We want a folding quadcopter frame for hobby pilots who film outdoors and carry the aircraft in a backpack. Figure on 1,000 a year, at about 180 euros each to make. It's 560 mm between opposite motors and flies 14-inch propellers with at least 30 mm between tips. Folded, the bare frame must fit a space of 220 x 320 x 340 mm and weigh under 750 g. Folding is by hand, with no tools or loose parts, and nothing may wobble in flight.

Buyers add their own motors: up to 15 N thrust each, M3 feet on 16, 19, 25 or 30 mm circles, three 3 mm leads that folding mustn't pinch. Design for twice the thrust. Battery and camera come to 1 kg, take-off mass to 2.2 kg. It should survive a 3 g landing on grass or dirt, even all on one side, and leave 130 mm clear under the body for the camera. The pilot has to tell front from back in the air.

The battery is a four-cell pack, 14.8 V, about 45 mm wide, held by 20 mm straps and shifted to balance the aircraft. Its leads are 5.5 mm thick. We supply the power distribution: 60 A in all to four speed controllers, plus 5 V at 2 A and 12 V at 1 A. The flight controller is 82 x 50 mm, about 40 g, and needs shielding from vibration. A receiver and satellite aerial, about 100 g together, need a clear place on top. Leave mounting holes for the usual 30.5 and 45 mm board squares.

**Design reasoning**

**What the frame has to carry**

- Twice the thrust is 30 N at each rotor.
- A 3 g landing is 2.2 × 9.81 × 3 = 65 N. If one skid takes it all, 76 mm outside its hinge, the hinge must hold about 5 N m.
- 560 mm on the diagonal puts neighbouring rotors 396 mm apart.

**Decisions**

1. **The arms fold downward, like an umbrella.** Arms that swing sideways would carry thrust across their pivots, so any play there would let the rotor rock. An arm that folds down is pushed up by thrust against a solid stop. It rises 6° in flight and travels 100° to hang beside the payload space.

2. **The legs fold too.** Fixed in their standing position they would be about 327 mm wide over the foam, where the bag leaves 220 mm. Each leg locks raised, at 69° to stand and at 94° to stow. The arms swing while the legs are up, because their paths cross.

3. **Two plates, 26 mm apart, hold six hinges.** Lifting a rotor with 30 N, 221 mm from the middle of the hinge's screws, gives 30 × 221 / 27.5 = 241 N along each plate. Four M2.5 screws share it, so the 1.5 mm sheet sees 60 / (2.5 × 1.5) = 16 MPa at each hole. The plates are drilled and routed, which needs no press tool at 1,000 a year.

4. **Plates and tubes are phenolic laminate.** Carbon is several times as stiff, but the cost aim decides for laminate. I keep to sizes in which carbon is also sold, so a dearer carbon grade can use the same drawings. The limb tube is 16 mm outside and 14 mm inside. At the socket's mouth it sees 30 × 167.5 / 166 mm³ = 30 MPa, against roughly 100 MPa for the laminate. A 12 mm tube with the same wall would see 57 MPa and bend 2.5 times as far. Arms and legs share one 149 mm tube.

5. **One hinge base serves all six places.** At 6,000 a year, an aluminium 6061-T6 extrusion of the side outline saves milling it from a block. It is sawn to width, milled and anodised. Moulded nylon would creep under the latch and let play in. The sockets are turned and milled from the same alloy. Arm and leg sockets differ only in their notches.

6. **The latch is a flat-sided pin.** It slides in both cheeks of the base and drops into notches in the socket's fork.
   - A landing puts 5,000 / 9.5 = 526 N on 17 mm² of flat, about 31 MPa. A round pin would touch along a line. The loaded flank lies along the pin's slot, so a landing cannot push the pin out.
   - The pin's underside is a 6° wedge. Its 1.5 mm of reserve travel takes up 0.16 mm of wear.
   - The spring gives about 5 N seated and 8 N withdrawn: 0.5 N/mm over 9.5 and 15.7 mm. Two fingers can pull that on the red knobs.
   - The pin is hardened stainless 420.

7. **The pivot is 5 mm brass.** I estimate 180 MPa in it at twice the thrust. Its screw draws the cheeks in by 0.1 mm, which keeps the pivot from turning.

8. **The motor leads run inside.** They pass a 9 mm hole in the base's back wall, under latch and pivot, then a rounded lip in the socket and the tube. Leads outside would have to loop round the hinge, where folding can catch them.

9. **Motor mounts are moulded in PA6-GF30.** 4,000 mounts a year can carry a mould, and milled aluminium would cost more each. Mount and cap clamp the tube with four screws. A moulded peg in the tube sets angle and distance. One mould runs red for the front and black for the rear, so the pilot can see which way it points. A 2 mm plate on top takes all four motor patterns.

10. **The skids are 10 mm laminate tube.** Moulded T-pieces pinch onto the legs, and a key sets their angle. Foam sleeves of 25 mm diameter soften the landing, and rubber caps close the ends.

11. **Boards are stacked over the centre.** The power board stands 8 mm above the upper plate. It has four layers with 2 oz copper. Four silicone dampers on it carry the controller plate, 6.5 mm higher. Brass posts 50 mm long hold the top deck and leave 32 mm above the controller plate. The battery leads drop through a 26 × 12 mm slot, 3 mm clear of its edge.

**Made in the shop**

- Routed sheet: both centre plates, top deck, controller plate, motor plates.
- Sawn tube: skids, then drilled; limbs, then milled with two holes and a notch.
- Sawn from extrusion and milled: hinge bases.
- Turned and milled: arm and leg sockets.
- Turned: pivots, lock pins, plungers, knobs.
- Coiled: latch springs, from stainless wire.
- Moulded: mounts, clamp caps, T-pieces, foam sleeves, skid caps. Draft is 1° on the main walls of the mounts and caps.
- Etched and populated: power board.

**Bought**

Dampers, deck posts, board spacers, skid pins, screws and nuts.

**Order of assembly**

1. Fit spring, plunger, lock pin, set screw, stop nut and knobs in each base. Then fit the greased socket and its pivot, and set the stop nut until the play is just gone: at the flight notch on an arm, at the standing notch on a leg.
2. Fit posts and spacers to the upper plate.
3. Screw the hinges to the lower plate, then the upper plate to the hinges.
4. Add power board, dampers, controller plate and deck.
5. Glue the tubes into the sockets and set their clocking screws before the epoxy hardens.
6. Clamp on the mounts, then the skids.
7. Work every hinge through its notches.

For service, mounts and skids unclamp. A broken limb tube is replaced together with its socket.

**Check against the brief**

- 560 mm between motors: met, 560 mm at the motor seats.
- 30 mm between propeller tips: met, 36 mm with hubs 30 mm above the seats, where the 6° lean brings them closer.
- Folded size: met, about 189 × 282 × 301 mm bare, within 220 × 320 × 340 mm. With motors fitted, tall or wide cans may touch the stowed skids; to be tested, once the largest can that clears them is worked out.
- Under 750 g: estimated at 660 g, to be weighed.
- Folding by hand, no loose parts: met, with about 8 N on a latch and captive pins.
- No wobble: to be tested. At 15 N the free tube bends about 2.4 mm, taking 7 GPa for the laminate. This stays open: the arm's natural frequency must be set against the rotor's speed before a flight test of arm vibration, and a carbon tube used if they lie close.
- Twice the thrust: tube not shown. Its 30 MPa at the socket's mouth can triple at the clocking screw's hole, 9.5 mm further in, to near the laminate's limit. The epoxy's relief must be calculated, or the hole moved to the tube's side. The mount's neck is estimated at 67 MPa and must be tested, as must the pivot.
- 3 g landing on one side: to be tested. The latch flank sees 31 MPa, and a skid loaded at both ends 32.5 × 89 / 58 = 50 MPa. On one end alone the skid would see twice that, about the laminate's limit, so its wall must be thicker. A leg pushed inward loads the thin wall between its standing and stowed notches instead, so the stress there must be found, and sideways landings need a test too.
- 130 mm under the body: met for the bare frame, 145 mm. A battery strapped under the lower plate takes its own height from this, and only 15 mm is to spare. The battery must therefore hang at one end of the plate and the camera at the other.
- Motor patterns: met, slots for 16 to 30 mm circles.
- Motor leads: to be tested. Three 3 mm leads leave almost no spare room at the hinge, so their path must be drawn at every angle.
- Battery: straps met, balance not yet. Hung at one end, the pack reaches only one pair of slots. They are 45 mm long, for two 20 mm straps side by side; 39 mm would be 1 mm short and take only one. Whether the pack can then shift far enough to balance the camera must be worked out before release.
- Power: 60 A and 5 V at 2 A to be tested. 12 V is missed once the battery falls below 14.3 V. Before release its regulator must be changed for a type that steps both up and down, to hold 12 V until the pack is empty; it will cost more and may need more room on the board. The board has no fuse; whether to add one is still to be asked of you. The model still lacks the new regulator.
- Controller shielding: to be tested. The plate has 3.1 mm before it meets the studs and about 2.2 mm before the power board's signal socket. I estimate 1.9 mm of sink at 3 g, so the margin is thin and a lower socket must be sought. The 82 × 50 mm controller overlaps the dampers' 2 mm lips and needs thicker pads, not yet in the model.
- Receiver and aerial on top: met, on the 63 × 112 mm deck.
- Board squares: met, both are drilled.
- Front from back: red mounts in front, black behind. How far off they can be told apart has to be tried.
- 180 euros: not costed. Laminate, one hinge base, one limb tube and shared moulds serve it.

design.py (build123d, millimetres) builds the pieces and their assembly, and ends with product, the parts list, where each made piece names the folder of its shop programs. Its other words: bodies: what moves as one, the first standing still; joins: how the copies of a body hold; joints: a tree, each at 0 in the pose drawn; stops: copies that meet at the end of a range; springs: their two ends; order: each copy with the way it comes from, and how far; show: about six seconds of the product at work; yearly: how many are made in a year; spec: the ratings, loads, sizes and flows of such a product; tools: tool points with their payload. Part 1 of 2:

FILE: design.py
"""Umbrella-folding carbon quadcopter frame, 560 mm: four arms and two legs on six spring-latched hinges."""

from math import cos, radians, sin, sqrt, tan

from build123d import *


CARBON = "phenolic laminate"
DRAFT, LEAD_IN = 1, 0.3
ARM_ANGLES, LEG_ANGLES = (45, 135, 225, 315), (0, 180)
CORNERS = [(1, 1), (-1, 1), (-1, -1), (1, -1)]

# Screws
M2, M25, M3 = 2, 2.5, 3
M2_CLEAR, M25_CLEAR, M3_CLEAR = 2.2, 2.7, 3.2
PITCH = {M2: 0.4, M25: 0.45, M3: 0.5}
BUTTON_HEAD = {M25: (4.7, 1.4, 1.5), M3: (5.7, 1.65, 2)}  # ISO 7380: across, high, key
FLANGE_D, FLANGE_T = 6.9, 0.7  # ISO 7380-2, M3
CAP_HEAD = {M2: (3.8, 2, 1.5), M25: (4.5, 2.5, 2)}  # ISO 4762
NUT = {M2: (4, 1.6, 2.2), M25: (5, 2, 2.75), M3: (5.5, 2.4, 4)}  # ISO 10511: across flats, hexagon, over the nylon ring

# Centre plates
PLATE_T, PLATE_GAP = 1.5, 26
LOWER_Z = BUTTON_HEAD[M25][1]
UPPER_Z = LOWER_Z + PLATE_T + PLATE_GAP
UPPER_TOP = UPPER_Z + PLATE_T
UPPER_OUTLINE = [(67, 0, 70), (79.4, 47.9, 25), (47.5, 79.8, 8), (0, 66, 90)]  # x, y, corner radius
LOWER_OUTLINE = [(65, 44.5, 6), (35.5, 74, 3), (35.5, 97.5, 5)]
HINGE_WINDOW = [(-38.5, 2, 1.6), (-22.5, 7.6, 2.5), (-20, 2.5, 4)]  # from the pivot
STRAP_SLOT_AT, STRAP_SLOT_L = 48, 51
LEAD_SLOT_X, LEAD_SLOT = 28, (26, 8)
BATTERY_PAD, BATTERY_SLOT = (7, 31.5), (26, 12)
MAST_HOLE, MAST_HOLE_D = (9, 58), 2.5
CENTRE_HOLE_D, STACK_PITCH = 22, 30.5  # cable hole and the 30.5 mm board square
TONGUE_SLOT_X, TONGUE_SLOT_Y, TONGUE_SLOT = 23.25, 72.5, (45, 4)  # for two 20 mm battery straps side by side
TONGUE_WINDOW = [(16, 52, 2.5), (16, 44, 3), (9, 39, 6), (0, 31, 5)]
TIE_HOLE_Y = 19

# Top deck
POST_X, POST_L, POST_AF, POST_THREAD = 12.5, 50, 5, 8
DECK_Z = UPPER_TOP + POST_L
DECK_OUTLINE = [(31.5, 12, 1), (30, 14, 1.2), (30, 42, 1.2), (31.5, 44, 1), (31.5, 56, 5), (10, 56, 1), (7.5, 53.5, 1.2)]
DECK_SLOT_X, DECK_SLOT_Y, DECK_SLOT = 24.5, 27.5, (29, 2.8)
DECK_HOLE_X, DECK_HOLE_D = 23, 2.5
STAR_Y, STAR_OUTLINE = 27, [(11.3, 0, 3), (13.6, 11.9, 0.8), (6, 4.6, 0.5), (0, 9.4, 0.8)]

# Power board, dampers and controller plate
SPACER_PITCH, SPACER_L, SPACER_STUD, SPACER_THREAD, SPACER_AF = 45, 8, 5, 6, 5.5  # the 45 mm board square
BOARD_T, BOARD_Z = 1.6, UPPER_TOP + SPACER_L
BOARD_BODY, BOARD_EAR, BOARD_EAR_R, BOARD_BLEND = (55, 76), (27.3, 41.3), 7.3, 15
DAMPER_GAP, DAMPER_BALL_D, DAMPER_HOLE_D, DAMPER_BORE = 6.5, 13, 7, 3  # the plate floats 3.1 above the studs, and sinks 1.9 at 3 g
DAMPER_LIP_D, DAMPER_LIP_T, DAMPER_WALL = 9.4, 2, 1.2
CONTROLLER_Z = BOARD_Z + BOARD_T + DAMPER_GAP
CONTROLLER_BODY, CONTROLLER_EAR, CONTROLLER_EAR_R, CONTROLLER_BLEND = (50, 69), (25.5, 39.5), 5.5, 12
CONTROLLER_SIDE_WINDOW = [(21, 9, 1.2), (14.5, 4.5, 1.2)]
CONTROLLER_END_WINDOW = [(14, 30.5, 1.2), (9, 24.5, 1.2)]
DAMPER_LEAN = sqrt(2) * (BOARD_EAR[0] - CONTROLLER_EAR[0])

# Hinge: x runs outward from the pivot, z up
ARM_PIVOT_R, LEG_PIVOT_R = 87.5, 75
BASE_BELOW = 11.5
BASE_ABOVE = PLATE_GAP - BASE_BELOW
PIVOT_Z = LOWER_Z + PLATE_T + BASE_BELOW
DIHEDRAL, FOLD = 6, 100  # rise of a limb; its travel from stop to stop
STAND, LEGS_STOWED = 69, 94  # travel of a standing leg, and of one whose skid lies just outside the hanging motor mounts
BASE_W, BASE_GAP, BASE_BACK, BASE_WALL, BASE_INNER_R = 23.5, 13.6, -41.5, 5.5, 3.2  # the gap leaves the fork room after anodising, with the cheeks drawn in
BASE_SCREW_X, BASE_SCREW_Y, BASE_THREAD, BASE_DRILL = (-18, -38), 9.25, 5.3, 6.2
BOSS_L, CHEEK_TOP, FOOT_X, NOSE_R, CHEEK_R = 7, 11.5, -13, 5.3, 2.1
CHEEK_WINDOW = [(-14, 1.5, 2), (-33, 1.5, 2), (-33, -7, 2), (-21, -7, 2), (-21, -3, 1.5), (-14, -3, 2)]
SPRING_WINDOW_X, SPRING_WINDOW = -27, (10, 4)
STOP_X = 5  # the collar's face, and the two stop faces of the cheeks
BASE_CABLE_Z, BASE_CABLE_D = -5, 9  # the motor leads enter through the back wall, below the latch
PIVOT_D, PIVOT_PLAY, PIVOT_HEAD_D, PIVOT_HEAD_T, PIVOT_TIP = 5, 0.03, 6.5, 1.5, 0.5  # the shank bends with 180 MPa at twice the thrust; the head is sized to cover it
PIVOT_L = BASE_W - 0.1  # its screw draws the cheeks in by so much, which keeps it from turning
PIVOT_THREAD, PIVOT_DRILL = 4.8, 5.8
PIVOT_KEY, PIVOT_KEY_DEPTH, PIVOT_PILOT = 2.5, 2, (2.6, 3)  # for a 2.5 mm hexagon key
LOCK_X, LOCK_Z, LOCK_D, LOCK_PLAY = -9.5, 5.5, 4.5, 0.05
LOCK_FLATS, LOCK_SLOT_R = 3.6, 1.05
LOCK_SLOT_PLAY = 0.08  # before anodising
WEDGE_ANGLE, WEDGE_L = 6, BASE_GAP + 0.6  # between the cheeks the pin's underside is a wedge
WEDGE_HEEL = (-sqrt(LOCK_D**2 - LOCK_FLATS**2) / 2, -LOCK_FLATS / 2)
LOCK_TRAVEL, LOCK_RESERVE = 6.2, 1.5  # the nut on the stem stops the pin, and lets it on by the reserve to take up play and wear
LOCK_L, LOCK_STUD, LOCK_RELIEF = BASE_W + 0.4, 6, (2.3, 1.2)
KNOB_D, KNOB_L, KNOB_WAIST_D, KNOB_WAIST_R, KNOB_RECESS = 8, 7.5, 6.4, 2, (4.5, 1.5)
PLUNGER_D, PLUNGER_FRONT, PLUNGER_BACK, STEM_D, STEM_HOLE_D = 6.6, LOCK_D / 2 + 3, 4, M3, 3.1
STEM_TAIL, STEM_THREAD = 6.5, 9  # behind the base, for the stop nut
STEM_END = LOCK_X - BASE_BACK + STEM_TAIL
SPRING_D, SPRING_WIRE, SPRING_COILS, SPRING_FREE = 4.6, 0.5, 16, 32
SPRING_SEAT = BASE_BACK + BASE_WALL
SPRING_L = LOCK_X - PLUNGER_BACK - SPRING_SEAT

# Arm and leg sockets
TUBE_D, TUBE_WALL, TUBE_L = 16, 1, 149
TUBE_RISE = 1  # the tube's axis above the pivot
SOCKET_BORE, SOCKET_FLOOR, SOCKET_MOUTH = 16.1, 8, 27  # for 16 mm tube, with 0.05 of epoxy round it
SLEEVE_D, LIP_D, LIP_L, COLLAR_D, COLLAR_L = 19, 20, 1.5, 21, 3
FORK_W, FORK_GAP, FORK_R, FORK_TOP, FORK_BOTTOM = 13.3, 7, 14, 10.5, -12
FORK_ROOT, FORK_KNEE_X, FORK_EDGE = -9.8, -0.5, 0.5
# Notches: the limb's travel, and the room over the pin's flat and under its wedge. The nut is set at the flight notch of an arm,
# where the wedge presses the collar on its stop, and at the standing notch of a leg; the others are easier
ARM_NOTCHES = [(0, 0.3, -0.03), (FOLD, 0.06, 0.3)]
LEG_NOTCHES = [(0, 0.3, 0.06), (STAND, 0.02, 0.02)]
NOTCH_DEPTH = 3.2  # from the seated pin to the centre of the notch's round end
STOW_LIFT, STOW_W, STOW_R = 2.5, 4, 1.55  # a stowed leg's notch is square and shallow, which leaves the standing notch its flank
CABLE_WINDOW_H, CABLE_WINDOW_R = TUBE_D - 2 * TUBE_WALL, 3.2
FAIRLEAD_R = SOCKET_FLOOR - STOP_X  # the leads turn over the window's lower lip, which is rounded right through the floor
TUBE_SCREW_X, TUBE_SCREW_Z = (SOCKET_FLOOR + SOCKET_MOUTH) / 2, TUBE_RISE + SLEEVE_D / 2 - 0.3
SPOT_FACE_D, TUBE_HOLE_D = 5, 2.6  # the screw's tip clocks the tube
PEG_D, PEG_PLAY, PEG_AT, KEY_L = 3, 0.1, 22, 4.5  # from the tube's outer end: a mount's peg and a tee's key clock them

# Motor mount: x runs outward from the rotor's axis, z up from the tube's axis
MOUNT_BACK, MOUNT_WALL, MOUNT_TOP, MOUNT_BOTTOM, MOUNT_FLOOR_T = -37, 2.1, 4, -3, 2
TUBE_END_PLAY = 0.5  # the peg alone places the mount: the tube's sawn end stays clear of the back wall
MOUNT_X = SOCKET_FLOOR + TUBE_L + TUBE_END_PLAY - MOUNT_BACK
MOUNT_OUTLINE = [(37.5, 13), (30.5, 20), (-33.5, 20), (MOUNT_BACK, 10.5)]
MOUNT_BACK_WALL, MOUNT_CREST, MOUNT_RAMP = 3, 10.3, (-31, -27.5)
MOUNT_FOOT = [(30.8, MOUNT_BOTTOM), (32.5, -6.5), (34.5, -6.5), (35.2, -1)]
MOUNT_GUSSET = [(-26.5, 13.5), (-34.5, 8.5), (-35.5, 11), (-32.8, 19)]
MOUNT_BOSS_R, MOUNT_NUT_SINK, MOUNT_CABLE_D = 4, 2.2, 12
NECK_R, MOUNT_CORNER_R = 1.5, 2  # where the thrust passes from the side walls through the back wall into the clamp
LATTICE_Y, LATTICE_PITCH, LATTICE_RIB = (1.6, 16), 16, 2.4
CLAMP_START, CLAMP_R = -66.5, 10
CLAMP_SLIT, CLAMP_PLAY = 0.5, 0.05  # each half is drawn round the 16 mm tube, and the ears stay apart, so the screws can be tightened again
CLAMP_SCREW_X, CLAMP_SCREW_Y, CLAMP_EAR_R, CLAMP_EAR_TOP = (-63, -42), 11.5, 3.2, 4.7
CLAMP_FLANGE_Y, CLAMP_FLANGE_T = 11.3, 1.8
CAP_END = MOUNT_BACK - 1  # clear of the mount's root radius
CLAMP_MIDDLE = sum(CLAMP_SCREW_X) / 2
CLAMP_PANEL, CLAMP_PANEL_Y, CLAMP_PANEL_DEPTH, CLAMP_SIGHT_D = (7, 4.4), 4.9, 0.4, 2
MOTOR_PLATE_T, MOTOR_SCREW = 2, (22.5, 16.3)
MOTOR_PLATE_OUTLINE = [(19, 7, 4), (25.8, 14.3, 2), (25.8, 19.2, 3)]
MOTOR_HOLE_D, MOTOR_BOLTS = 9.5, (16, 30)  # M3 motor feet 16, 19, 25 or 30 apart

# Landing gear: x runs outward from the skid's axis
TEE_FLOOR, TEE_MOUTH, TEE_D, TEE_COLLAR_D, TEE_COLLAR_L = -8, -29.5, 19, 20, 5.5
SKID_X = SOCKET_FLOOR + TUBE_L - TEE_FLOOR
TEE_BAR_D, TEE_BAR_L, TEE_BORE, TEE_SEAT_D = 13.6, 35, 10.1, 16.1  # for 10 and 16 mm tube
TEE_SLIT, TEE_SLIT_L, TEE_SCREW_Y, TEE_EAR_TOP = 1.5, 14, 10.9, 4.7
TEE_SCREW_X = TEE_MOUTH + TEE_COLLAR_L / 2
SKID_D, SKID_WALL, SKID_L = 10, 1, 278
SKID_PIN_D, SKID_PIN_L, SKID_HOLE_D = 2.5, 14, 2.7  # the spring pin is tight in the tee only, and cannot split the skid
FOAM_D, FOAM_L, FOAM_BORE, FOAM_AT, FOAM_EDGE = 25, 60, 9, 76.5, 1.2
GROOVE_D, GROOVE_PITCH, GROOVE_W, GROOVE_FLANK = 20, 15, 3, 0.8
CAP_T, CAP_PLUG_D, CAP_PLUG_L, CAP_HOLLOW_D = 2, 8.6, 8, 4.5


def mirrored(points, about="xy"):
    """A whole outline from its first quarter ("xy"), its right half ("y") or its upper half ("x")."""
    if "y" in about:
        points = points + [(-p[0], *p[1:]) for p in reversed(points) if p[0]]
    if "x" in about:
        points = points + [(p[0], -p[1], *p[2:]) for p in reversed(points) if p[1]]
    return points


def outline(points):
    """A polygon whose corners are rounded by their third number."""
    with BuildSketch(mode=Mode.PRIVATE) as sketch:
        with BuildLine():
            Polyline(*[p[:2] for p in points], close=True)
        make_face()
        for x, y, radius in [p for p in points if len(p) > 2 and p[2]]:
            fillet(sketch.vertices().sort_by_distance((x, y, 0))[0], radius)
    face = sketch.sketch.face()
    return face if face.normal_at().Z > 0 else -face


def four(x, y):
    return [(i * x, j * y) for i, j in CORNERS]


def turned(x, z, angle):
    a = radians(angle)
    return x * cos(a) - z * sin(a), x * sin(a) + z * cos(a)


LIMBS = [(angle, ARM_PIVOT_R) for angle in ARM_ANGLES] + [(angle, LEG_PIVOT_R) for angle in LEG_ANGLES]
PIVOTS = [Rot(0, 0, angle) * Pos(radius, 0) for angle, radius in LIMBS]
BASE_SCREWS = [(x, side * BASE_SCREW_Y) for x in BASE_SCREW_X for side in (1, -1)]
CLAMP_SCREWS = [(x, side * CLAMP_SCREW_Y) for x in CLAMP_SCREW_X for side in (1, -1)]
POSTS, SPACERS = four(POST_X, STRAP_SLOT_AT), four(SPACER_PITCH / 2, SPACER_PITCH / 2)


# ---------------------------------------------------------------- plates

def make_upper_plate():
    with BuildPart() as plate:
        with BuildSketch():
            add(outline(mirrored(UPPER_OUTLINE)))
            with Locations(*PIVOTS[:len(ARM_ANGLES)]):
                add(outline(mirrored(HINGE_WINDOW, "x")), mode=Mode.SUBTRACT)
            with PolarLocations(STRAP_SLOT_AT, 4):
                SlotOverall(STRAP_SLOT_L, M3_CLEAR, rotation=90, mode=Mode.SUBTRACT)
            with PolarLocations(LEAD_SLOT_X, 2):
                SlotOverall(*LEAD_SLOT, rotation=90, mode=Mode.SUBTRACT)
            with PolarLocations(BATTERY_PAD[1], 2, start_angle=90):
                SlotOverall(*BATTERY_SLOT, rotation=90, mode=Mode.SUBTRACT)
        extrude(amount=PLATE_T)
        with Locations(*PIVOTS), Locations(*BASE_SCREWS):
            Hole(M25_CLEAR / 2)
        with Locations(*SPACERS, *four(STACK_PITCH / 2, STACK_PITCH / 2)):
            Hole(M3_CLEAR / 2)
        with Locations(*four(*MAST_HOLE)):
            Hole(MAST_HOLE_D / 2)
        Hole(CENTRE_HOLE_D / 2)
    return plate.part


def make_lower_plate():
    with BuildPart() as plate:
        with BuildSketch():
            add(outline(mirrored(LOWER_OUTLINE)))
            with Locations(*PIVOTS):
                add(outline(mirrored(HINGE_WINDOW, "x")), mode=Mode.SUBTRACT)
            with PolarLocations(0, 2):
                add(outline(mirrored(TONGUE_WINDOW, "y")), mode=Mode.SUBTRACT)
            with Locations(*four(TONGUE_SLOT_X, TONGUE_SLOT_Y)):
                SlotOverall(*TONGUE_SLOT, rotation=90, mode=Mode.SUBTRACT)
        extrude(amount=PLATE_T)
        with Locations(*PIVOTS), Locations(*BASE_SCREWS):
            Hole(M25_CLEAR / 2)
        with Locations(*SPACERS, *four(STACK_PITCH / 2, STACK_PITCH / 2)):  # board squares
            Hole(M3_CLEAR / 2)
        with PolarLocations(TIE_HOLE_Y, 2, start_angle=90):
            Hole(M3_CLEAR / 2)
        Hole(CENTRE_HOLE_D / 2)
    return plate.part


def make_top_deck():
    with BuildPart() as deck:
        with BuildSketch():
            add(outline(mirrored(DECK_OUTLINE)))
            with Locations((0, STAR_Y), (0, -STAR_Y)):
                add(outline(mirrored(STAR_OUTLINE)), mode=Mode.SUBTRACT)
            with Locations((0, STRAP_SLOT_AT), (0, -STRAP_SLOT_AT)):
                SlotCenterToCenter(2 * POST_X, M3_CLEAR, mode=Mode.SUBTRACT)
            with Locations(*four(DECK_SLOT_X, DECK_SLOT_Y)):
                SlotOverall(*DECK_SLOT, rotation=90, mode=Mode.SUBTRACT)
        extrude(amount=PLATE_T)
        with Locations(*four(DECK_HOLE_X, STRAP_SLOT_AT)):
            Hole(DECK_HOLE_D / 2)
    return deck.part


def eared_outline(body, ear, ear_r, blend):
    """A rectangle whose corners run out into round ears for the dampers."""
    (x, y), side, end, reach = ear, body[0] / 2, body[1] / 2, ear_r * sqrt(2)
    return outline(mirrored([(side, y - x + side - reach, blend), (x + reach, y, ear_r - 0.01), (x, y + reach, ear_r - 0.01), (x - y + end - reach, end, blend)]))


def make_power_board():
    with BuildPart() as board:
        extrude(eared_outline(BOARD_BODY, BOARD_EAR, BOARD_EAR_R, BOARD_BLEND), amount=BOARD_T)
        with Locations(*four(*BOARD_EAR)):
            Hole(DAMPER_HOLE_D / 2)
        with Locations(*SPACERS):
            Hole(M3_CLEAR / 2)
    return board.part


def make_controller_plate():
    with BuildPart() as plate:
        with BuildSketch():
            add(eared_outline(CONTROLLER_BODY, CONTROLLER_EAR, CONTROLLER_EAR_R, CONTROLLER_BLEND))
            with PolarLocations(0, 2):
                add(outline(mirrored(CONTROLLER_SIDE_WINDOW, "x")), mode=Mode.SUBTRACT)
                add(outline(mirrored(CONTROLLER_END_WINDOW, "y")), mode=Mode.SUBTRACT)
        extrude(amount=PLATE_T)
        with Locations(*four(*CONTROLLER_EAR)):
            Hole(DAMPER_HOLE_D / 2)
    return plate.part


def make_motor_plate():
    with BuildPart() as plate:
        with BuildSketch():
            add(outline(mirrored(MOTOR_PLATE_OUTLINE)))
            with PolarLocations(sum(MOTOR_BOLTS) / 4, 4, start_angle=45):
                SlotCenterToCenter((MOTOR_BOLTS[1] - MOTOR_BOLTS[0]) / 2, M3_CLEAR, mode=Mode.SUBTRACT)
        extrude(amount=MOTOR_PLATE_T)
        Hole(MOTOR_HOLE_D / 2)
        with Locations(*four(*MOTOR_SCREW)):
            Hole(M25_CLEAR / 2)
    return plate.part


# ---------------------------------------------------------------- hinge

def cheek_outline():
    """The base from the side: screw bosses on top, and a nose whose front and underside stop the socket."""
    raised, stowed = DIHEDRAL, DIHEDRAL - FOLD
    nose = turned(STOP_X, -STOP_X * tan(radians(FOLD / 2)), raised)
    brow = (nose[0] - (CHEEK_TOP - nose[1]) * tan(radians(raised)), CHEEK_TOP)
    throat = (FOOT_X, nose[1] + (FOOT_X - nose[0]) * tan(radians(stowed + 90)))
    front, rear = BASE_SCREW_X
    ramp = BASE_ABOVE - CHEEK_TOP
    return outline([
        (BASE_BACK, -BASE_BELOW), (FOOT_X, -BASE_BELOW), (*throat, CHEEK_R), (*nose, NOSE_R),
        (*brow, 1.5), (front + BOSS_L / 2 + ramp / 2, CHEEK_TOP, CHEEK_R),
        (front + BOSS_L / 2, BASE_ABOVE), (front - BOSS_L / 2, BASE_ABOVE), (front - BOSS_L / 2 - ramp / 2, CHEEK_TOP, CHEEK_R),
        (rear + BOSS_L / 2 + ramp / 2, CHEEK_TOP, CHEEK_R), (rear + BOSS_L / 2, BASE_ABOVE), (BASE_BACK, BASE_ABOVE)])


def base_gap_outline():
    """The room between the cheeks, from above."""
    return outline(mirrored([(4 * STOP_X, BASE_GAP / 2), (SPRING_SEAT, BASE_GAP / 2, BASE_INNER_R)], "x"))


def cheek_openings():
    """The lock pin's slot, the window behind it and the one below."""
    with BuildSketch(mode=Mode.PRIVATE) as sketch:
        with Locations((LOCK_X + (LOCK_RESERVE - LOCK_TRAVEL) / 2, LOCK_Z)):
            RectangleRounded(LOCK_TRAVEL + LOCK_RESERVE + LOCK_D, LOCK_FLATS + LOCK_SLOT_PLAY, LOCK_SLOT_R)
        with Locations((SPRING_WINDOW_X, LOCK_Z)):
            SlotOverall(*SPRING_WINDOW)
        add(outline(CHEEK_WINDOW))
    return sketch.sketch


def make_hinge_base():
    with BuildPart() as base:
        with BuildSketch(Plane.XZ):
            add(cheek_outline())
            add(cheek_openings(), mode=Mode.SUBTRACT)
        extrude(amount=BASE_W / 2, both=True)
        with Locations(Plane.XZ.offset(BASE_W / 2), Plane.ZX.offset(BASE_W / 2)):
            CounterSinkHole(PIVOT_D / 2, PIVOT_D / 2 + LEAD_IN, BASE_W / 2, 90)
        extrude(base_gap_outline(), amount=PLATE_GAP, both=True, mode=Mode.SUBTRACT)
        for face in (Plane.XY.offset(BASE_ABOVE), Plane.XY.rotated((180, 0, 0)).offset(BASE_BELOW)):
            with Locations(face), Locations(*BASE_SCREWS):
                Hole(M25 / 2, BASE_THREAD)
                Hole((M25 - PITCH[M25]) / 2, BASE_DRILL)
        with Locations(Plane.YZ.offset(BASE_BACK)), Locations((0, LOCK_Z)):
            Hole(STEM_HOLE_D / 2, BASE_WALL + 1)
        with Locations(Plane((BASE_BACK, 0, BASE_CABLE_Z), z_dir=(-1, 0, 0))):
            CounterSinkHole(BASE_CABLE_D / 2, BASE_CABLE_D / 2 + 2 * LEAD_IN, BASE_WALL + 1, 90)
    return base.part


def wedge_z(x):
    """The lock pin's underside, x from its axis."""
    return WEDGE_HEEL[1] + (x - WEDGE_HEEL[0]) * tan(radians(WEDGE_ANGLE))


def notch_outline(over, under):
    """A notch round the seated lock pin, open toward -x. Its upper flank, which takes landings, lies along the pin's slot
    and cannot drive the pin out; its lower flank lies on the wedge."""
    top, wedge, mouth = LOCK_FLATS / 2 + over, radians(WEDGE_ANGLE), -2 * LOCK_D
    radius = (top + under - wedge_z(NOTCH_DEPTH)) / (1 + 1 / cos(wedge))
    low = NOTCH_DEPTH + radius * sin(wedge)
    ends = (low, wedge_z(low) - under), (NOTCH_DEPTH, top)
    with BuildSketch(mode=Mode.PRIVATE) as sketch:
        with BuildLine():
            ThreePointArc(ends[0], (NOTCH_DEPTH + radius, top - radius), ends[1])
            Polyline(ends[1], (mouth, top), (mouth, wedge_z(mouth) - under), ends[0])
        make_face()
    return Pos(LOCK_X, LOCK_Z) * sketch.sketch


def stow_notch_outline():
    """The pin's nose bottoms in it, with the flats between two straight flanks."""
    with BuildSketch(mode=Mode.PRIVATE) as sketch:
        with Locations((LOCK_X - STOW_LIFT + LOCK_D / 2, LOCK_Z)):
            RectangleRounded(2 * LOCK_D, STOW_W, STOW_R, align=(Align.MAX, Align.CENTER))
    return sketch.sketch


def arm_notches():
    return [(travel, notch_outline(over, under)) for travel, over, under in ARM_NOTCHES]


def leg_notches():
    return [(travel, notch_outline(over, under)) for travel, over, under in LEG_NOTCHES] + [(LEGS_STOWED, stow_notch_outline())]


def ear_outline(notches):
    """An ear of the fork: a quadrant with a notch at each travel at which its limb locks."""
    top, bottom = [(-sqrt(FORK_R**2 - z**2), z) for z in (FORK_TOP, FORK_BOTTOM)]
    with BuildSketch(mode=Mode.PRIVATE) as sketch:
        with BuildLine():
            ThreePointArc(top, (-FORK_R, 0), bottom)
            Polyline(bottom, (FORK_KNEE_X, FORK_BOTTOM), (STOP_X, FORK_ROOT), (STOP_X, FORK_TOP), top)
        make_face()
        for travel, notch in notches:
            with Locations(Rot(0, 0, travel - DIHEDRAL)):
                add(notch, mode=Mode.SUBTRACT)
    return sketch.sketch


SLEEVE_PROFILE = [  # x, radius
    (STOP_X, COLLAR_D / 2), (STOP_X + COLLAR_L - 0.5, COLLAR_D / 2), (STOP_X + COLLAR_L + 0.75, SLEEVE_D / 2),
    (SOCKET_MOUTH - LIP_L - 1.5, SLEEVE_D / 2), (SOCKET_MOUTH - LIP_L, LIP_D / 2), (SOCKET_MOUTH - 0.4, LIP_D / 2), (SOCKET_MOUTH, LIP_D / 2 - 0.4)]


def tube_socket(notches):
    half, lip_z = FORK_W / 2, TUBE_RISE - CABLE_WINDOW_H / 2
    with BuildPart() as socket:
        for side in (-half, FORK_GAP / 2):
            with BuildSketch(Plane.XZ.offset(side)):
                add(ear_outline(notches))
            extrude(amount=half - FORK_GAP / 2)
        with BuildSketch():  # the rim's lead-in between the cheeks
            for side in (1, -1):
                add(outline([(FORK_R - FORK_EDGE - 1, side * (half + 1)), (FORK_R + 1, side * (half + 1)), (FORK_R + 1, side * (half - FORK_EDGE - 1))]))
        revolve(axis=Axis.Y, mode=Mode.SUBTRACT)
        with BuildSketch(Plane.XY.offset(TUBE_RISE)):
            add(outline([(STOP_X, 0), *SLEEVE_PROFILE, (SOCKET_MOUTH, SOCKET_BORE / 2 + 0.4), (SOCKET_MOUTH - 0.4, SOCKET_BORE / 2),
                         (SOCKET_FLOOR, SOCKET_BORE / 2), (SOCKET_FLOOR, 0)]))
        revolve(axis=Axis((0, 0, TUBE_RISE), (1, 0, 0)))
        with BuildSketch(Plane.YZ.offset(SOCKET_FLOOR)) as window:
            with Locations((0, TUBE_RISE)):
                RectangleRounded(FORK_GAP, CABLE_WINDOW_H, CABLE_WINDOW_R)
        extrude(amount=STOP_X - SOCKET_FLOOR, mode=Mode.SUBTRACT)
        revolve(window.sketch.face(), Axis((SOCKET_FLOOR, 0, lip_z - FAIRLEAD_R), (0, -1, 0)), 90, mode=Mode.SUBTRACT)
        with Locations(Plane.XZ.offset(half), Plane.ZX.offset(half)):
            CounterSinkHole(PIVOT_D / 2, PIVOT_D / 2 + LEAD_IN, half, 90)
        with Locations((TUBE_SCREW_X, 0, TUBE_SCREW_Z + 1)):
            CounterBoreHole(M25 / 2, SPOT_FACE_D / 2, 1, 4)
    return socket.part


def make_arm_socket():
    return tube_socket(arm_notches())


def make_leg_socket():
    return tube_socket(leg_notches())


def spun(profile):
    """A round piece about z from its (radius, z) profile."""
    with BuildPart(mode=Mode.PRIVATE) as piece:
        with BuildSketch(Plane.XZ):
            add(outline(profile))
        revolve(axis=Axis.Z)
    return piece.part


def make_pivot():
    shank, head = (PIVOT_D - PIVOT_PLAY) / 2, PIVOT_HEAD_D / 2
    with BuildPart() as pivot:
        add(spun([(0, -PIVOT_HEAD_T), (head - 0.3, -PIVOT_HEAD_T), (head, 0.3 - PIVOT_HEAD_T), (head, 0), (shank, 0),
                  (shank, PIVOT_L - PIVOT_TIP), (shank - PIVOT_TIP, PIVOT_L), (0, PIVOT_L)]))
        with Locations((0, 0, PIVOT_L)):
            Hole(M3 / 2, PIVOT_THREAD)
            Hole((M3 - PITCH[M3]) / 2, PIVOT_DRILL)
        with Locations((0, 0, -PIVOT_HEAD_T)):
            Hole(PIVOT_PILOT[0] / 2, PIVOT_PILOT[1])
            add(hexagon(PIVOT_KEY, PIVOT_KEY_DEPTH), mode=Mode.SUBTRACT)
    return pivot.part


def make_lock_pin():
    """x points toward the pivot, y down."""
    shoulder, tip, neck = LOCK_L / 2, LOCK_L / 2 + LOCK_STUD, LOCK_RELIEF[0] / 2
    half = [(LOCK_D / 2, shoulder - 0.3), (LOCK_D / 2 - 0.3, shoulder), (neck, shoulder), (neck, shoulder + LOCK_RELIEF[1]),
            (M3 / 2, shoulder + LOCK_RELIEF[1]), (M3 / 2, tip - 0.4), (M3 / 2 - 0.4, tip), (0, tip)]
    with BuildPart() as pin:
        add(spun(mirrored(half, "x")))
        Box(2 * LOCK_D, LOCK_FLATS, 3 * LOCK_L, mode=Mode.INTERSECT)
        with BuildSketch():
            add(outline([(-LOCK_D, -wedge_z(-LOCK_D)), (LOCK_D, -wedge_z(LOCK_D)), (LOCK_D, LOCK_D), (-LOCK_D, LOCK_D)]))
        extrude(amount=WEDGE_L / 2, both=True, mode=Mode.SUBTRACT)
    return pin.part


def make_knob():
    with BuildPart() as knob:
        Cylinder(KNOB_D / 2, KNOB_L, align=(Align.CENTER, Align.CENTER, Align.MIN))
        chamfer(knob.edges().filter_by(GeomType.CIRCLE), 0.4)
        with Locations((0, 0, KNOB_L / 2)):
            Torus(KNOB_WAIST_D / 2 + KNOB_WAIST_R, KNOB_WAIST_R, mode=Mode.SUBTRACT)
        with Locations((0, 0, KNOB_L)):
            CounterBoreHole(M3 / 2, KNOB_RECESS[0] / 2, KNOB_RECESS[1])
    return knob.part


def make_plunger():
    """Its eye takes the lock pin, its stem carries the spring and the stop nut; z points outward."""
    head, stem = PLUNGER_D / 2, STEM_D / 2
    with BuildPart() as plunger:
        add(spun([(0, -STEM_END), (stem - 0.4, -STEM_END), (stem, 0.4 - STEM_END), (stem, -PLUNGER_BACK), (head, -PLUNGER_BACK),
                  (head, PLUNGER_FRONT - 0.4), (head - 0.4, PLUNGER_FRONT), (0, PLUNGER_FRONT)]))
        with Locations(Plane.XZ):
            Hole((LOCK_D + LOCK_PLAY) / 2)
        with Locations((0, 0, PLUNGER_FRONT)):
            Hole(M25 / 2, PLUNGER_FRONT)
    return plunger.part


def tube(outside, bore, length):
    with BuildPart(mode=Mode.PRIVATE) as piece:
        with BuildSketch():
            Circle(outside / 2)
            Circle(bore / 2, mode=Mode.SUBTRACT)
        extrude(amount=length)
    return piece.part


def make_latch_spring():
    return tube(SPRING_D, SPRING_D - 2 * SPRING_WIRE, SPRING_L)


# ---------------------------------------------------------------- arms

def make_limb_tube():
    with BuildPart() as limb:
        with BuildSketch(Plane.YZ):
            Circle(TUBE_D / 2)
            Circle(TUBE_D / 2 - TUBE_WALL, mode=Mode.SUBTRACT)
        extrude(amount=TUBE_L)
        with Locations((TUBE_SCREW_X - SOCKET_FLOOR, 0, TUBE_D / 2)):
            Hole(TUBE_HOLE_D / 2, 3)
        with Locations((TUBE_L - PEG_AT, 0, TUBE_D / 2)):
            Hole((PEG_D + PEG_PLAY) / 2, 3)
        with BuildSketch():
            with Locations((TUBE_L, 0)):
                SlotOverall(2 * (KEY_L + LEAD_IN), PEG_D + PEG_PLAY)
        extrude(amount=TUBE_D, mode=Mode.SUBTRACT)
    return limb.part


def drafted(points, z, rise, angle=DRAFT):
    """A prism from height z that narrows as it rises or sinks; a negative angle widens it."""
    with BuildPart(mode=Mode.PRIVATE) as prism:
        with BuildSketch(Plane.XY.offset(z)):
            add(outline(points) if isinstance(points, list) else points)
        extrude(amount=abs(rise), dir=(0, 0, 1 if rise > 0 else -1))
        walls = [f for f in prism.faces() if abs(f.normal_at().Z) < 0.5]
        draft(walls, Plane((0, 0, z), z_dir=(0, 0, rise)), angle)
    return prism.part


def clamp_bore(start=CLAMP_START - 2):
    """The tube's seat, with a drafted end."""
    with BuildPart(mode=Mode.PRIVATE) as bore:
        with BuildSketch(Plane.YZ.offset(start)):
            with Locations((0, -CLAMP_PLAY)):
                Circle(TUBE_D / 2 + CLAMP_PLAY)
        extrude(amount=MOUNT_BACK + 1 - start)
        split(bisect_by=Plane((MOUNT_BACK, 0, TUBE_D / 2), z_dir=(-1, 0, -tan(radians(DRAFT)))))
    return bore.part


def clamp_half(end, flange_end):
    """Half of the tube clamp, from its mouth to x = end: a shell with four ears, a flange along them, and two sunk panels."""
    with BuildPart(mode=Mode.PRIVATE) as half:
        with BuildSketch(Plane.YZ.offset(CLAMP_START)):
            Circle(CLAMP_R)
        extrude(amount=end - CLAMP_START)
        add(drafted(mirrored([(end, 2 * CLAMP_R), (CLAMP_START, 2 * CLAMP_R)], "x"), CLAMP_SLIT, CLAMP_R), mode=Mode.INTERSECT)
        for x in CLAMP_SCREW_X:
            with BuildSketch(mode=Mode.PRIVATE) as ears:
                with Locations((x, 0)):
                    SlotCenterToCenter(2 * CLAMP_SCREW_Y, 2 * CLAMP_EAR_R, rotation=90)
            add(drafted(ears.sketch, CLAMP_SLIT, CLAMP_EAR_TOP - CLAMP_SLIT))
        add(drafted(mirrored([(x, CLAMP_FLANGE_Y) for x in (CLAMP_SCREW_X[0], flange_end)], "x"), CLAMP_SLIT, CLAMP_FLANGE_T))
        with BuildPart(mode=Mode.SUBTRACT):
            with BuildSketch(Plane.XY.offset(CLAMP_EAR_TOP + 0.5)):
                with Locations((CLAMP_MIDDLE, CLAMP_PANEL_Y), (CLAMP_MIDDLE, -CLAMP_PANEL_Y)):
                    Rectangle(*CLAMP_PANEL)
            extrude(amount=CLAMP_R, taper=-3)
            with Locations((CLAMP_MIDDLE, 0, 0)):
                Cylinder(CLAMP_R - CLAMP_PANEL_DEPTH, 2 * CLAMP_PANEL[0], rotation=(0, 90, 0), mode=Mode.SUBTRACT)
        with Locations(*CLAMP_SCREWS):
            Cylinder(M25_CLEAR / 2, 3 * CLAMP_R, mode=Mode.SUBTRACT)
        with Locations((CLAMP_MIDDLE, 0)):
            Cylinder(CLAMP_SIGHT_D / 2, 3 * CLAMP_R, mode=Mode.SUBTRACT)
    return half.part


def make_clamp_cap():
    with BuildPart() as cap:
        add(clamp_half(CAP_END, CLAMP_SCREW_X[1]))
        add(clamp_bore(), mode=Mode.SUBTRACT)
    return cap.part


def mount_room():
    """The inside of the mount's frame, round its four screw bosses."""
    with BuildSketch(mode=Mode.PRIVATE) as sketch:
        add(outline(mirrored(MOUNT_OUTLINE, "x")))
        offset(amount=-MOUNT_WALL, kind=Kind.INTERSECTION)
        split(bisect_by=Plane.YZ.offset(MOUNT_BACK + MOUNT_BACK_WALL))
        fillet(sketch.vertices().filter_by_position(Axis.X, MOUNT_BACK, MOUNT_RAMP[0]), MOUNT_CORNER_R)
        with Locations(*four(*MOTOR_SCREW)):
            Circle(MOUNT_BOSS_R, mode=Mode.SUBTRACT)
    return sketch.sketch


def mount_floor():
    """The lattice under the motor: a spine with a row of triangles on each side."""
    inner, outer = LATTICE_Y
    half = LATTICE_PITCH / 2 - LATTICE_RIB * 0.6
    reach = MOTOR_PLATE_OUTLINE[0][0]
    with BuildSketch(mode=Mode.PRIVATE) as sketch:
        add(outline(mirrored([(reach, 7), (MOTOR_SCREW[0], MOTOR_SCREW[1] - 3), (MOTOR_SCREW[0], MOUNT_GUSSET[-1][1])])))
        for side in (1, -1):
            add(outline([(x, side * y) for x, y in [(-MOTOR_SCREW[0], MOUNT_GUSSET[0][1]), *MOUNT_GUSSET, (-MOTOR_SCREW[0], MOUNT_GUSSET[-1][1])]]))
            for k in range(-1, 2):
                base, tip = (inner, outer - 2) if k == 0 else (outer, inner + 2)
                x = k * LATTICE_PITCH / 2
                add(outline([(x - half, side * base, 0.8), (x + half, side * base, 0.8), (x, side * tip, 0.8)]), mode=Mode.SUBTRACT)
            for end in (1, -1):
                x = end * LATTICE_PITCH
                add(outline([(x - end * half, side * inner, 0.8), (x + end * 0.6, side * inner, 0.8), (x + end * 0.6, side * (outer - 1), 0.8)]), mode=Mode.SUBTRACT)
    return sketch.sketch


def make_motor_mount():
    far, wide = MOUNT_OUTLINE[0][0] + 2, MOUNT_OUTLINE[1][1] + 0.5
    ramp_back, ramp_front = MOUNT_RAMP
    with BuildPart() as mount:
        for rise in (MOUNT_CREST + 1, -MOUNT_CREST - 2):
            add(drafted(mirrored(MOUNT_OUTLINE, "x"), CLAMP_SLIT, rise))
        # side view: low walls between the tall back wall and the feet under the guard loop
        with BuildSketch(Plane.XZ):
            add(outline([(-far, MOUNT_CREST + 0.5), (-far, -MOUNT_CREST - 0.5), (ramp_back, -MOUNT_CREST - 0.5), (ramp_front, MOUNT_BOTTOM), *MOUNT_FOOT,
                         (far, MOUNT_FOOT[-1][1]), (far, MOUNT_TOP), (ramp_front, MOUNT_TOP), (ramp_back, MOUNT_CREST + 0.5)]))
        extrude(amount=wide, both=True, mode=Mode.INTERSECT)
        # the back wall arches over and under the tube
        for edge, crest in ((MOUNT_TOP, MOUNT_CREST), (MOUNT_BOTTOM, -MOUNT_CREST)):
            with BuildSketch(Plane.YZ.offset(-far)):
                with BuildLine():
                    ThreePointArc((-wide, edge), (0, crest), (wide, edge))
                    Polyline((wide, edge), (wide, 2 * crest), (-wide, 2 * crest), (-wide, edge))
                make_face()
            extrude(amount=far + ramp_front, mode=Mode.SUBTRACT)
        in_wall = MOUNT_BACK + MOUNT_BACK_WALL / 2
        add(clamp_half(in_wall, in_wall))
        with BuildSketch(Plane.XZ):  # the root radius under the clamp's flanges
            add(outline([(MOUNT_BACK - 2 * NECK_R, CLAMP_SLIT), (MOUNT_BACK, CLAMP_SLIT, NECK_R), (MOUNT_BACK, MOUNT_BOTTOM),
                         (in_wall, MOUNT_BOTTOM), (in_wall, CLAMP_SLIT + 1)]))
        extrude(amount=CLAMP_FLANGE_Y, both=True)
        add(clamp_bore(), mode=Mode.SUBTRACT)
        add(mount_peg())
        for rise in (2 * MOUNT_CREST, -MOUNT_CREST):
            add(drafted(mount_room(), MOUNT_BOTTOM, rise, -DRAFT), mode=Mode.SUBTRACT)
        with BuildSketch(Plane.XY.offset(MOUNT_BOTTOM)):
            add(mount_floor())
        extrude(amount=MOUNT_FLOOR_T)
        with BuildSketch(Plane.XY.offset(MOUNT_BOTTOM)):  # nut pockets
            with Locations(*four(*MOTOR_SCREW)):
                RegularPolygon(NUT[M25][0] / 2 + 0.1, 6, major_radius=False)
        extrude(amount=MOUNT_NUT_SINK, mode=Mode.SUBTRACT)
        with Locations(*four(*MOTOR_SCREW)):
            Hole(M25_CLEAR / 2)
        add(mount_cable_pin(), mode=Mode.SUBTRACT)
    return mount.part


def mount_peg():
    """Under the clamp's crown: it enters the tube's wall, levels the mount and keeps it from pulling off."""
    tip = TUBE_D / 2 - TUBE_WALL
    return Pos(MOUNT_BACK - TUBE_END_PLAY - PEG_AT, 0) * spun([(0, tip), (PEG_D / 2 - LEAD_IN, tip), (PEG_D / 2, tip + LEAD_IN), (PEG_D / 2, CLAMP_R - 1), (0, CLAMP_R - 1)])


def mount_cable_pin():
    """The way for the motor leads through the back wall."""
    with BuildPart(mode=Mode.PRIVATE) as pin:
        with BuildSketch(Plane.YZ.offset(MOUNT_BACK - 1)):
            Circle(MOUNT_CABLE_D / 2)
        extrude(amount=MOUNT_BACK_WALL + 1.5, taper=DRAFT)
    return pin.part


# ---------------------------------------------------------------- landing gear

def tee_body():
    """The outside of the T-piece."""
    bar = TEE_BAR_D / 2
    with BuildPart(mode=Mode.PRIVATE) as tee:
        with BuildSketch(Plane.YZ.offset(TEE_MOUTH)):
            Circle(TEE_D / 2)
        extrude(amount=bar - TEE_MOUTH)
        with BuildSketch(Plane.XZ):  # the socket runs out into the cross bar in two flats
            add(outline(mirrored([(2.5, bar - 1.2), (TEE_FLOOR - 2, TEE_D / 2 + 0.2), (TEE_MOUTH, TEE_D / 2 + 0.2)], "x")))
        extrude(amount=TEE_D, both=True, mode=Mode.INTERSECT)
        with BuildSketch(Plane.XZ):
            Circle(bar)
        extrude(amount=TEE_BAR_L / 2, both=True)
        with BuildSketch(Plane.YZ.offset(TEE_MOUTH)):
            Circle(TEE_COLLAR_D / 2)
        extrude(amount=TEE_COLLAR_L)
        with BuildSketch(mode=Mode.PRIVATE) as ears:
            with Locations((TEE_SCREW_X, 0)):
                SlotCenterToCenter(2 * TEE_SCREW_Y, TEE_COLLAR_L - 0.4, rotation=90)
        for rise in (TEE_EAR_TOP, -TEE_EAR_TOP):
            add(drafted(ears.sketch, 0, rise))
        with Locations((TEE_SCREW_X, TEE_SCREW_Y), (TEE_SCREW_X, -TEE_SCREW_Y)):
            Hole(M2_CLEAR / 2)
    return tee.part


def tee_slit():
    """The pinch slit, which narrows toward its root."""
    with BuildPart(mode=Mode.PRIVATE) as slit:
        with BuildSketch(Plane.XZ):
            add(outline(mirrored([(TEE_MOUTH + TEE_SLIT_L, TEE_SLIT / 2), (TEE_MOUTH, TEE_SLIT / 2 + TEE_SLIT_L * tan(radians(DRAFT / 2)))], "x")))
        extrude(amount=TEE_BAR_L / 2, both=True)
    return slit.part


def tee_seat():
    """The room for the leg, round the key that enters the notch in its end."""
    seat = TEE_SEAT_D / 2
    with BuildPart(mode=Mode.PRIVATE) as room:
        with BuildSketch():
            add(outline([(TEE_MOUTH, 0), (TEE_MOUTH, seat + LEAD_IN), (TEE_MOUTH + LEAD_IN, seat), (TEE_FLOOR, seat), (TEE_FLOOR, 0)]))
        revolve(axis=Axis.X)
        with BuildSketch(Plane.XY.offset(TUBE_D / 2 - TUBE_WALL)):
            with Locations((TEE_FLOOR, 0)):
                SlotOverall(2 * KEY_L, PEG_D)
        extrude(amount=2 * TUBE_WALL, mode=Mode.SUBTRACT)
    return room.part


def tee_bore():
    """The room for the skid, with a lead-in at each end."""
    bore, end = TEE_BORE / 2, TEE_BAR_L / 2
    return Rot(90, 0, 0) * spun(mirrored([(bore, end - 2 * LEAD_IN), (bore + 2 * LEAD_IN, end), (0, end)], "x"))


def make_tee():
    with BuildPart() as tee:
        add(tee_body())
        for room in (tee_slit(), tee_seat(), tee_bore()):
            add(room, mode=Mode.SUBTRACT)
        Hole(SKID_PIN_D / 2)
    return tee.part


def make_skid():
    with BuildPart() as skid:
        with BuildSketch(Plane.XZ):
            Circle(SKID_D / 2)
            Circle(SKID_D / 2 - SKID_WALL, mode=Mode.SUBTRACT)
        extrude(amount=SKID_L / 2, both=True)
        Hole(SKID_HOLE_D / 2)
    return skid.part


def make_foam_sleeve():
    outside, root = FOAM_D / 2, GROOVE_D / 2
    profile = [(FOAM_BORE / 2, 0), (outside - FOAM_EDGE, 0), (outside, FOAM_EDGE)]
    for k in (-1, 0, 1):
        low, high = [FOAM_L / 2 + k * GROOVE_PITCH + side * GROOVE_W / 2 for side in (-1, 1)]
        profile += [(outside, low - GROOVE_FLANK), (root, low), (root, high), (outside, high + GROOVE_FLANK)]
    with BuildPart() as sleeve:
        add(spun(profile + [(outside, FOAM_L - FOAM_EDGE), (outside - FOAM_EDGE, FOAM_L), (FOAM_BORE / 2, FOAM_L)]))
    return sleeve.part


def make_skid_cap():
    plug, hollow = CAP_PLUG_D / 2, CAP_HOLLOW_D / 2
    with BuildPart() as cap:
        add(spun([(0, CAP_T), (0, -1), (hollow - 0.2, -1, 0.5), (hollow, -CAP_PLUG_L), (plug - 0.6, -CAP_PLUG_L), (plug, 1.5 - CAP_PLUG_L),
                  (plug, 0), (SKID_D / 2, 0), (SKID_D / 2, CAP_T, 1)]))
    return cap.part


# ---------------------------------------------------------------- bought parts

def make_damper():
    """A hollow damping ball as it sits: its top leans toward -x."""
    neck, lip = DAMPER_HOLE_D / 2, DAMPER_LIP_D / 2
    with BuildPart() as damper:
        for wall, mode in ((0, Mode.ADD), (DAMPER_WALL, Mode.SUBTRACT)):
            for k in range(5):
                swell = sin(radians(45 * k)) ** 0.8 if 0 < k < 4 else 0
                end = lip if not wall else neck - wall
                with BuildSketch(Plane.XY.offset(wall / 2 + (DAMPER_GAP - wall) * k / 4)):
                    with Locations((-DAMPER_LEAN * k / 4, 0)):
                        Circle(end + (DAMPER_BALL_D / 2 - wall - end) * swell)
            loft(mode=mode)
        for seat, plate in ((Pos(-DAMPER_LEAN, 0, DAMPER_GAP), PLATE_T), (Rot(180, 0, 0), BOARD_T)):
            with Locations(seat):
                add(spun([(0, 0), (neck, 0), (neck, plate), (lip, plate), (lip, plate + DAMPER_LIP_T, 1.4), (0, plate + DAMPER_LIP_T)]))
                Cylinder(DAMPER_BORE / 2, 2 * (plate + DAMPER_LIP_T), mode=Mode.SUBTRACT)
    return damper.part


def hexagon(across_flats, height):
    with BuildPart(mode=Mode.PRIVATE) as bar:
        with BuildSketch():
            RegularPolygon(across_flats / 2, 6, major_radius=False)
        extrude(amount=height)
    return bar.part


def make_post():
    with BuildPart() as post:
        add(hexagon(POST_AF, POST_L))
        with Locations((0, 0, 0), (0, 0, POST_L)):
            Cylinder(M3 / 2, 2 * POST_THREAD, mode=Mode.SUBTRACT)
    return post.part


def make_spacer():
    with BuildPart() as spacer:
        add(hexagon(SPACER_AF, SPACER_L))
        with Locations((0, 0, SPACER_L + SPACER_STUD / 2)):
            Cylinder(M3 / 2, SPACER_STUD)
        Cylinder(M3 / 2, 2 * SPACER_THREAD, mode=Mode.SUBTRACT)
    return spacer.part


def make_nut(d):
    across, high, over_all = NUT[d]
    with BuildPart() as nut:
        add(hexagon(across, high))
        add(spun([(0, high), (0.47 * across, high), (0.47 * across, over_all, 0.3), (0, over_all)]))
        Hole(d / 2)
    return nut.part


def make_plain_nut(d):
    with BuildPart() as nut:
        add(hexagon(*NUT[d][:2]))
        Hole(d / 2)
    return nut.part


def screw(head, d, length, top, key):
    with BuildPart(mode=Mode.PRIVATE) as piece:
        add(spun([(0, -length), (d / 2 - 0.3, -length), (d / 2, 0.3 - length), *head, (0, top)]))
        with Locations((0, 0, top - 0.7 * key)):
            add(hexagon(key, key), mode=Mode.SUBTRACT)
    return piece.part


def make_button_screw(d, length):
    across, high, key = BUTTON_HEAD[d]
    return screw([(d / 2, 0), (across / 2, 0), (across / 2, 0.45 * high, 0.4 * high), (0.22 * across, high)], d, length, high, key)


def make_flange_screw(length):
    across, high, key = BUTTON_HEAD[M3]
    return screw([(M3 / 2, 0), (FLANGE_D / 2, 0), (FLANGE_D / 2, FLANGE_T, 0.3), (0.45 * across, FLANGE_T), (0.25 * across, high)], M3, length, high, key)


def make_cap_screw(d, length):
    across, high, key = CAP_HEAD[d]
    return screw([(d / 2, 0), (across / 2, 0), (across / 2, high, 0.3)], d, length, high, key)


def make_set_screw(d, length):
    return screw([(d / 2, 0)], d, length, 0, d / 2)

def make_skid_pin():
    """A coiled spring pin, sprung a little into its hole."""
    return tube(SKID_PIN_D + 0.04, SKID_PIN_D / 2, SKID_PIN_L)


# ---------------------------------------------------------------- assembly

HINGES = [Pos(0, 0, PIVOT_Z) * pivot for pivot in PIVOTS]
SOCKETS = [hinge * Rot(0, -DIHEDRAL, 0) for hinge in HINGES]
PIVOT_HEADS = [hinge * Rot(0, 0, 180 * (angle in ARM_ANGLES[::2])) for hinge, (angle, _) in zip(HINGES, LIMBS)]  # y is the head's side: an arm's faces the nearer leg
LOCKS = [hinge * Pos(LOCK_X, 0, LOCK_Z) for hinge in HINGES]
MOUNTS = [socket * Pos(MOUNT_X, 0, TUBE_RISE) for socket in SOCKETS[:len(ARM_ANGLES)]]
TEES = [socket * Pos(SKID_X, 0, TUBE_RISE) for socket in SOCKETS[len(ARM_ANGLES):]]
FLIP, OUTWARD, LEFT, RIGHT = Rot(180, 0, 0), Rot(0, 90, 0), Rot(-90, 0, 0), Rot(90, 0, 0)  # where z points

if __name__ == "__main__":
    base, pivot, lock_pin, knob, plunger = make_hinge_base(), make_pivot(), make_lock_pin(), make_knob(), make_plunger()
    arm_socket, leg_socket, spring, limb_tube = make_arm_socket(), make_leg_socket(), make_latch_spring(), make_limb_tube()
    mount, cap, motor_plate = make_motor_mount(), make_clamp_cap(), make_motor_plate()
    tee, skid, foam, skid_cap = make_tee(), make_skid(), make_foam_sleeve(), make_skid_cap()
    damper, post, spacer = make_damper(), make_post(), make_spacer()
    tube_screw, hinge_screw, motor_screw = [make_button_screw(M25, length) for length in (3, 6, 12)]
    deck_screw, pivot_screw = make_button_screw(M3, 6), make_flange_screw(4)
    clamp_screw, tee_screw = make_cap_screw(M25, 14), make_cap_screw(M2, 14)
    lock_screw, skid_pin = make_set_screw(M25, 3), make_skid_pin()
    nut_m2, nut_m25, nut_m3, board_nut = make_nut(M2), make_nut(M25), make_nut(M3), make_plain_nut(M3)
    assembly = Compound(children=[
        Pos(0, 0, LOWER_Z) * make_lower_plate(),  # Lower plate-1
        Pos(0, 0, UPPER_Z) * make_upper_plate(),  # Upper plate-1
        Pos(0, 0, DECK_Z) * make_top_deck(),  # Top deck-1
        Pos(0, 0, BOARD_Z) * make_power_board(),  # Power board-1
        Pos(0, 0, CONTROLLER_Z) * make_controller_plate(),  # Controller plate-1
        *[Pos(x, y, BOARD_Z + BOARD_T) * Rot(0, 0, angle) * damper for (x, y), angle in zip(four(*BOARD_EAR), ARM_ANGLES)],  # Damper
        *[Pos(x, y, UPPER_TOP) * post for x, y in POSTS],  # Deck post
        *[Pos(x, y, UPPER_TOP) * spacer for x, y in SPACERS],  # Board spacer
        *[Pos(x, y, BOARD_Z + BOARD_T) * board_nut for x, y in SPACERS],  # Board nut
        *[Pos(x, y, UPPER_Z) * FLIP * deck_screw for x, y in POSTS + SPACERS],  # Deck screw
        *[Pos(x, y, DECK_Z + PLATE_T) * deck_screw for x, y in POSTS],  # Deck screw
        *[hinge * base for hinge in HINGES],  # Hinge base
        *[hinge * Pos(x, y, -BASE_BELOW - PLATE_T) * FLIP * hinge_screw for hinge in HINGES for x, y in BASE_SCREWS],  # Plate screw
        *[hinge * Pos(x, y, BASE_ABOVE + PLATE_T) * hinge_screw for hinge in HINGES for x, y in BASE_SCREWS],  # Plate screw
        *[place * Pos(0, BASE_W / 2, 0) * RIGHT * pivot for place in PIVOT_HEADS],  # Pivot
        *[place * Pos(0, -BASE_W / 2, 0) * RIGHT * pivot_screw for place in PIVOT_HEADS],  # Pivot screw
        *[lock * LEFT * lock_pin for lock in LOCKS],  # Lock pin
        *[lock * OUTWARD * plunger for lock in LOCKS],  # Plunger
        *[lock * OUTWARD * Pos(0, 0, PLUNGER_FRONT) * lock_screw for lock in LOCKS],  # Lock set screw
        *[lock * side * Pos(0, 0, LOCK_L / 2) * knob for lock in LOCKS for side in (LEFT, RIGHT)],  # Knob
        *[hinge * Pos(SPRING_SEAT, 0, LOCK_Z) * OUTWARD * spring for hinge in HINGES],  # Latch spring
        *[hinge * Pos(BASE_BACK, 0, LOCK_Z) * OUTWARD * FLIP * nut_m3 for hinge in HINGES],  # Stop nut
        *[place * arm_socket for place in SOCKETS[:len(ARM_ANGLES)]],  # Arm socket
        *[place * leg_socket for place in SOCKETS[len(ARM_ANGLES):]],  # Leg socket
        *[place * Pos(SOCKET_FLOOR, 0, TUBE_RISE) * limb_tube for place in SOCKETS],  # Limb tube
        *[place * Pos(TUBE_SCREW_X, 0, TUBE_SCREW_Z) * tube_screw for place in SOCKETS],  # Tube screw
        *[place * mount for place in MOUNTS[:2]],  # Front motor mount
        *[place * mount for place in MOUNTS[2:]],  # Rear motor mount
        *[place * FLIP * cap for place in MOUNTS[:2]],  # Front clamp cap
        *[place * FLIP * cap for place in MOUNTS[2:]],  # Rear clamp cap
        *[place * Pos(x, y, CLAMP_EAR_TOP) * clamp_screw for place in MOUNTS for x, y in CLAMP_SCREWS],  # Clamp screw
        *[place * Pos(x, y, -CLAMP_EAR_TOP) * FLIP * nut_m25 for place in MOUNTS for x, y in CLAMP_SCREWS],  # Clamp nut
        *[place * Pos(0, 0, MOUNT_TOP) * motor_plate for place in MOUNTS],  # Motor plate
        *[place * Pos(x, y, MOUNT_TOP + MOTOR_PLATE_T) * motor_screw for place in MOUNTS for x, y in four(*MOTOR_SCREW)],  # Motor plate screw
        *[place * Pos(x, y, MOUNT_BOTTOM + MOUNT_NUT_SINK) * FLIP * nut_m25 for place in MOUNTS for x, y in four(*MOTOR_SCREW)],  # Motor plate nut
        *[place * tee for place in TEES],  # Tee
        *[place * Pos(TEE_SCREW_X, side * TEE_SCREW_Y, TEE_EAR_TOP) * tee_screw for place in TEES for side in (1, -1)],  # Tee screw
        *[place * Pos(TEE_SCREW_X, side * TEE_SCREW_Y, -TEE_EAR_TOP) * FLIP * nut_m2 for place in TEES for side in (1, -1)],  # Tee nut
        *[place * skid for place in TEES],  # Skid
        *[place * Pos(0, 0, -SKID_PIN_L / 2) * skid_pin for place in TEES],  # Skid pin
        *[place * side * Pos(0, 0, FOAM_AT) * foam for place in TEES for side in (LEFT, RIGHT)],  # Foam sleeve
        *[place * side * Pos(0, 0, SKID_L / 2) * skid_cap for place in TEES for side in (LEFT, RIGHT)],  # Skid cap
    ])


# ---------------------------------------------------------------- product

def copies(name, group, each=1, after=0):
    """The copies of a piece that belong to hinge, arm or leg number `group`, counted from 0."""
    return [f"{name}-{after + group * each + k + 1}" for k in range(each)]


def point(place, x=0, y=0, z=0):
    return [round(v, 3) for v in (place * Pos(x, y, z)).position]


def way(place, x=0, y=0, z=0):
    return [round(v, 5) for v in (place * Pos(x, y, z)).position - place.position]


def put(names, direction=None, travel=20):
    return {"put": names, "from": direction, "travel": travel} if direction else {"put": names}


def thread(male, start, end):
    return {"male": male, "d": M3, "pitch": PITCH[M3], "from": [0, 0, start], "to": [0, 0, end]}


UP, DOWN = [0, 0, 1], [0, 0, -1]
NAMES = ["front right arm", "front left arm", "rear left arm", "rear right arm", "right leg", "left leg"]
ARMS, LEGS = NAMES[:len(ARM_ANGLES)], NAMES[len(ARM_ANGLES):]
bodies, joints, stops, springs, joins, hinge_steps, limb_steps = {"frame": ["Lower plate-1"]}, [], [], [], [], [], []

for k, (name, hinge, place) in enumerate(zip(NAMES, HINGES, SOCKETS)):
    n, latch, fold = k + 1, f"{name} latch", f"{name} fold"
    out, left, right = way(hinge, x=1), way(hinge, y=1), way(hinge, y=-1)
    fork = f"Arm socket-{n}" if name in ARMS else f"Leg socket-{n - len(ARMS)}"
    knobs = copies("Knob", k, 2)
    bodies[name] = [fork, f"Limb tube-{n}", f"Tube screw-{n}"]
    bodies[latch] = [f"Lock pin-{n}", f"Plunger-{n}", f"Lock set screw-{n}", f"Stop nut-{n}", *knobs]
    joints += [
        {"name": latch, "type": "slide", "on": "frame", "moves": latch, "at": point(LOCKS[k]), "axis": way(hinge, x=-1), "range": [0, LOCK_TRAVEL]},
        {"name": fold, "type": "hinge", "on": "frame", "moves": name, "at": point(hinge), "axis": left, "range": [0, FOLD],
         "after": {latch: LOCK_TRAVEL}, "holds_by": [f"Lock pin-{n}", fork], "lifted": True}]
    stops += [{"joint": fold, "at": end, "between": [fork, f"Hinge base-{n}"]} for end in (0, FOLD)]
    stops += [{"joint": latch, "at": end, "between": [f"{piece}-{n}", f"Hinge base-{n}"]} for end, piece in ((0, "Stop nut"), (LOCK_TRAVEL, "Lock pin"))]
    springs += [{"copy": f"Latch spring-{n}", "from": ["frame", point(hinge, SPRING_SEAT, 0, LOCK_Z)], "to": [latch, point(LOCKS[k], -PLUNGER_BACK)]}]
    hinge_steps += [
        {"group": f"hinge {n}", "steps": [
            put([f"Hinge base-{n}"]), put([f"Latch spring-{n}"], out, 45), put([f"Plunger-{n}"], out, 55), put([f"Lock pin-{n}"], left, 35),
            put([f"Lock set screw-{n}"], out, 15), put([f"Stop nut-{n}"], way(hinge, x=-1), 10), put(knobs[:1], left, 10), put(knobs[1:], right, 10),
            put([fork], out, 25), put([f"Pivot-{n}"], way(PIVOT_HEADS[k], y=1), 35), put([f"Pivot screw-{n}"], way(PIVOT_HEADS[k], y=-1), 15)]}]
    joins += [[f"Limb tube-{n}", fork, "glue"]]  # 950 mm2 of epoxy bear 38 N m at 5 MPa; a landing on one end of a skid asks 3
    limb_steps += [put([f"Limb tube-{n}"], way(place, x=1), 25), put([f"Tube screw-{n}"], way(place, z=1), 10)]

for k, (name, place) in enumerate(zip(ARMS, MOUNTS)):
    end, n = ("Front", "Rear")[k // 2], k % 2 + 1
    mount_name, cap_name, up, down = f"{end} motor mount-{n}", f"{end} clamp cap-{n}", way(place, z=1), way(place, z=-1)
    plate_screws, plate_nuts, clamp_screws, clamp_nuts = [copies(piece, k, 4) for piece in ("Motor plate screw", "Motor plate nut", "Clamp screw", "Clamp nut")]
    bodies[name] += [mount_name, cap_name, f"Motor plate-{k + 1}", *plate_screws, *plate_nuts, *clamp_screws, *clamp_nuts]
    # Four screws draw mount and cap onto the tube across the open slit, and the mount's peg lies in the tube's hole
    limb_steps += [
        {"group": f"mount {k + 1}", "steps": [put([mount_name]), put([f"Motor plate-{k + 1}"], up), put(plate_screws, up), put(plate_nuts, down, 10)]},
        put([f"@mount {k + 1}"], up, 30), put([cap_name], down, 15), put(clamp_screws, up), put(clamp_nuts, down, 10)]
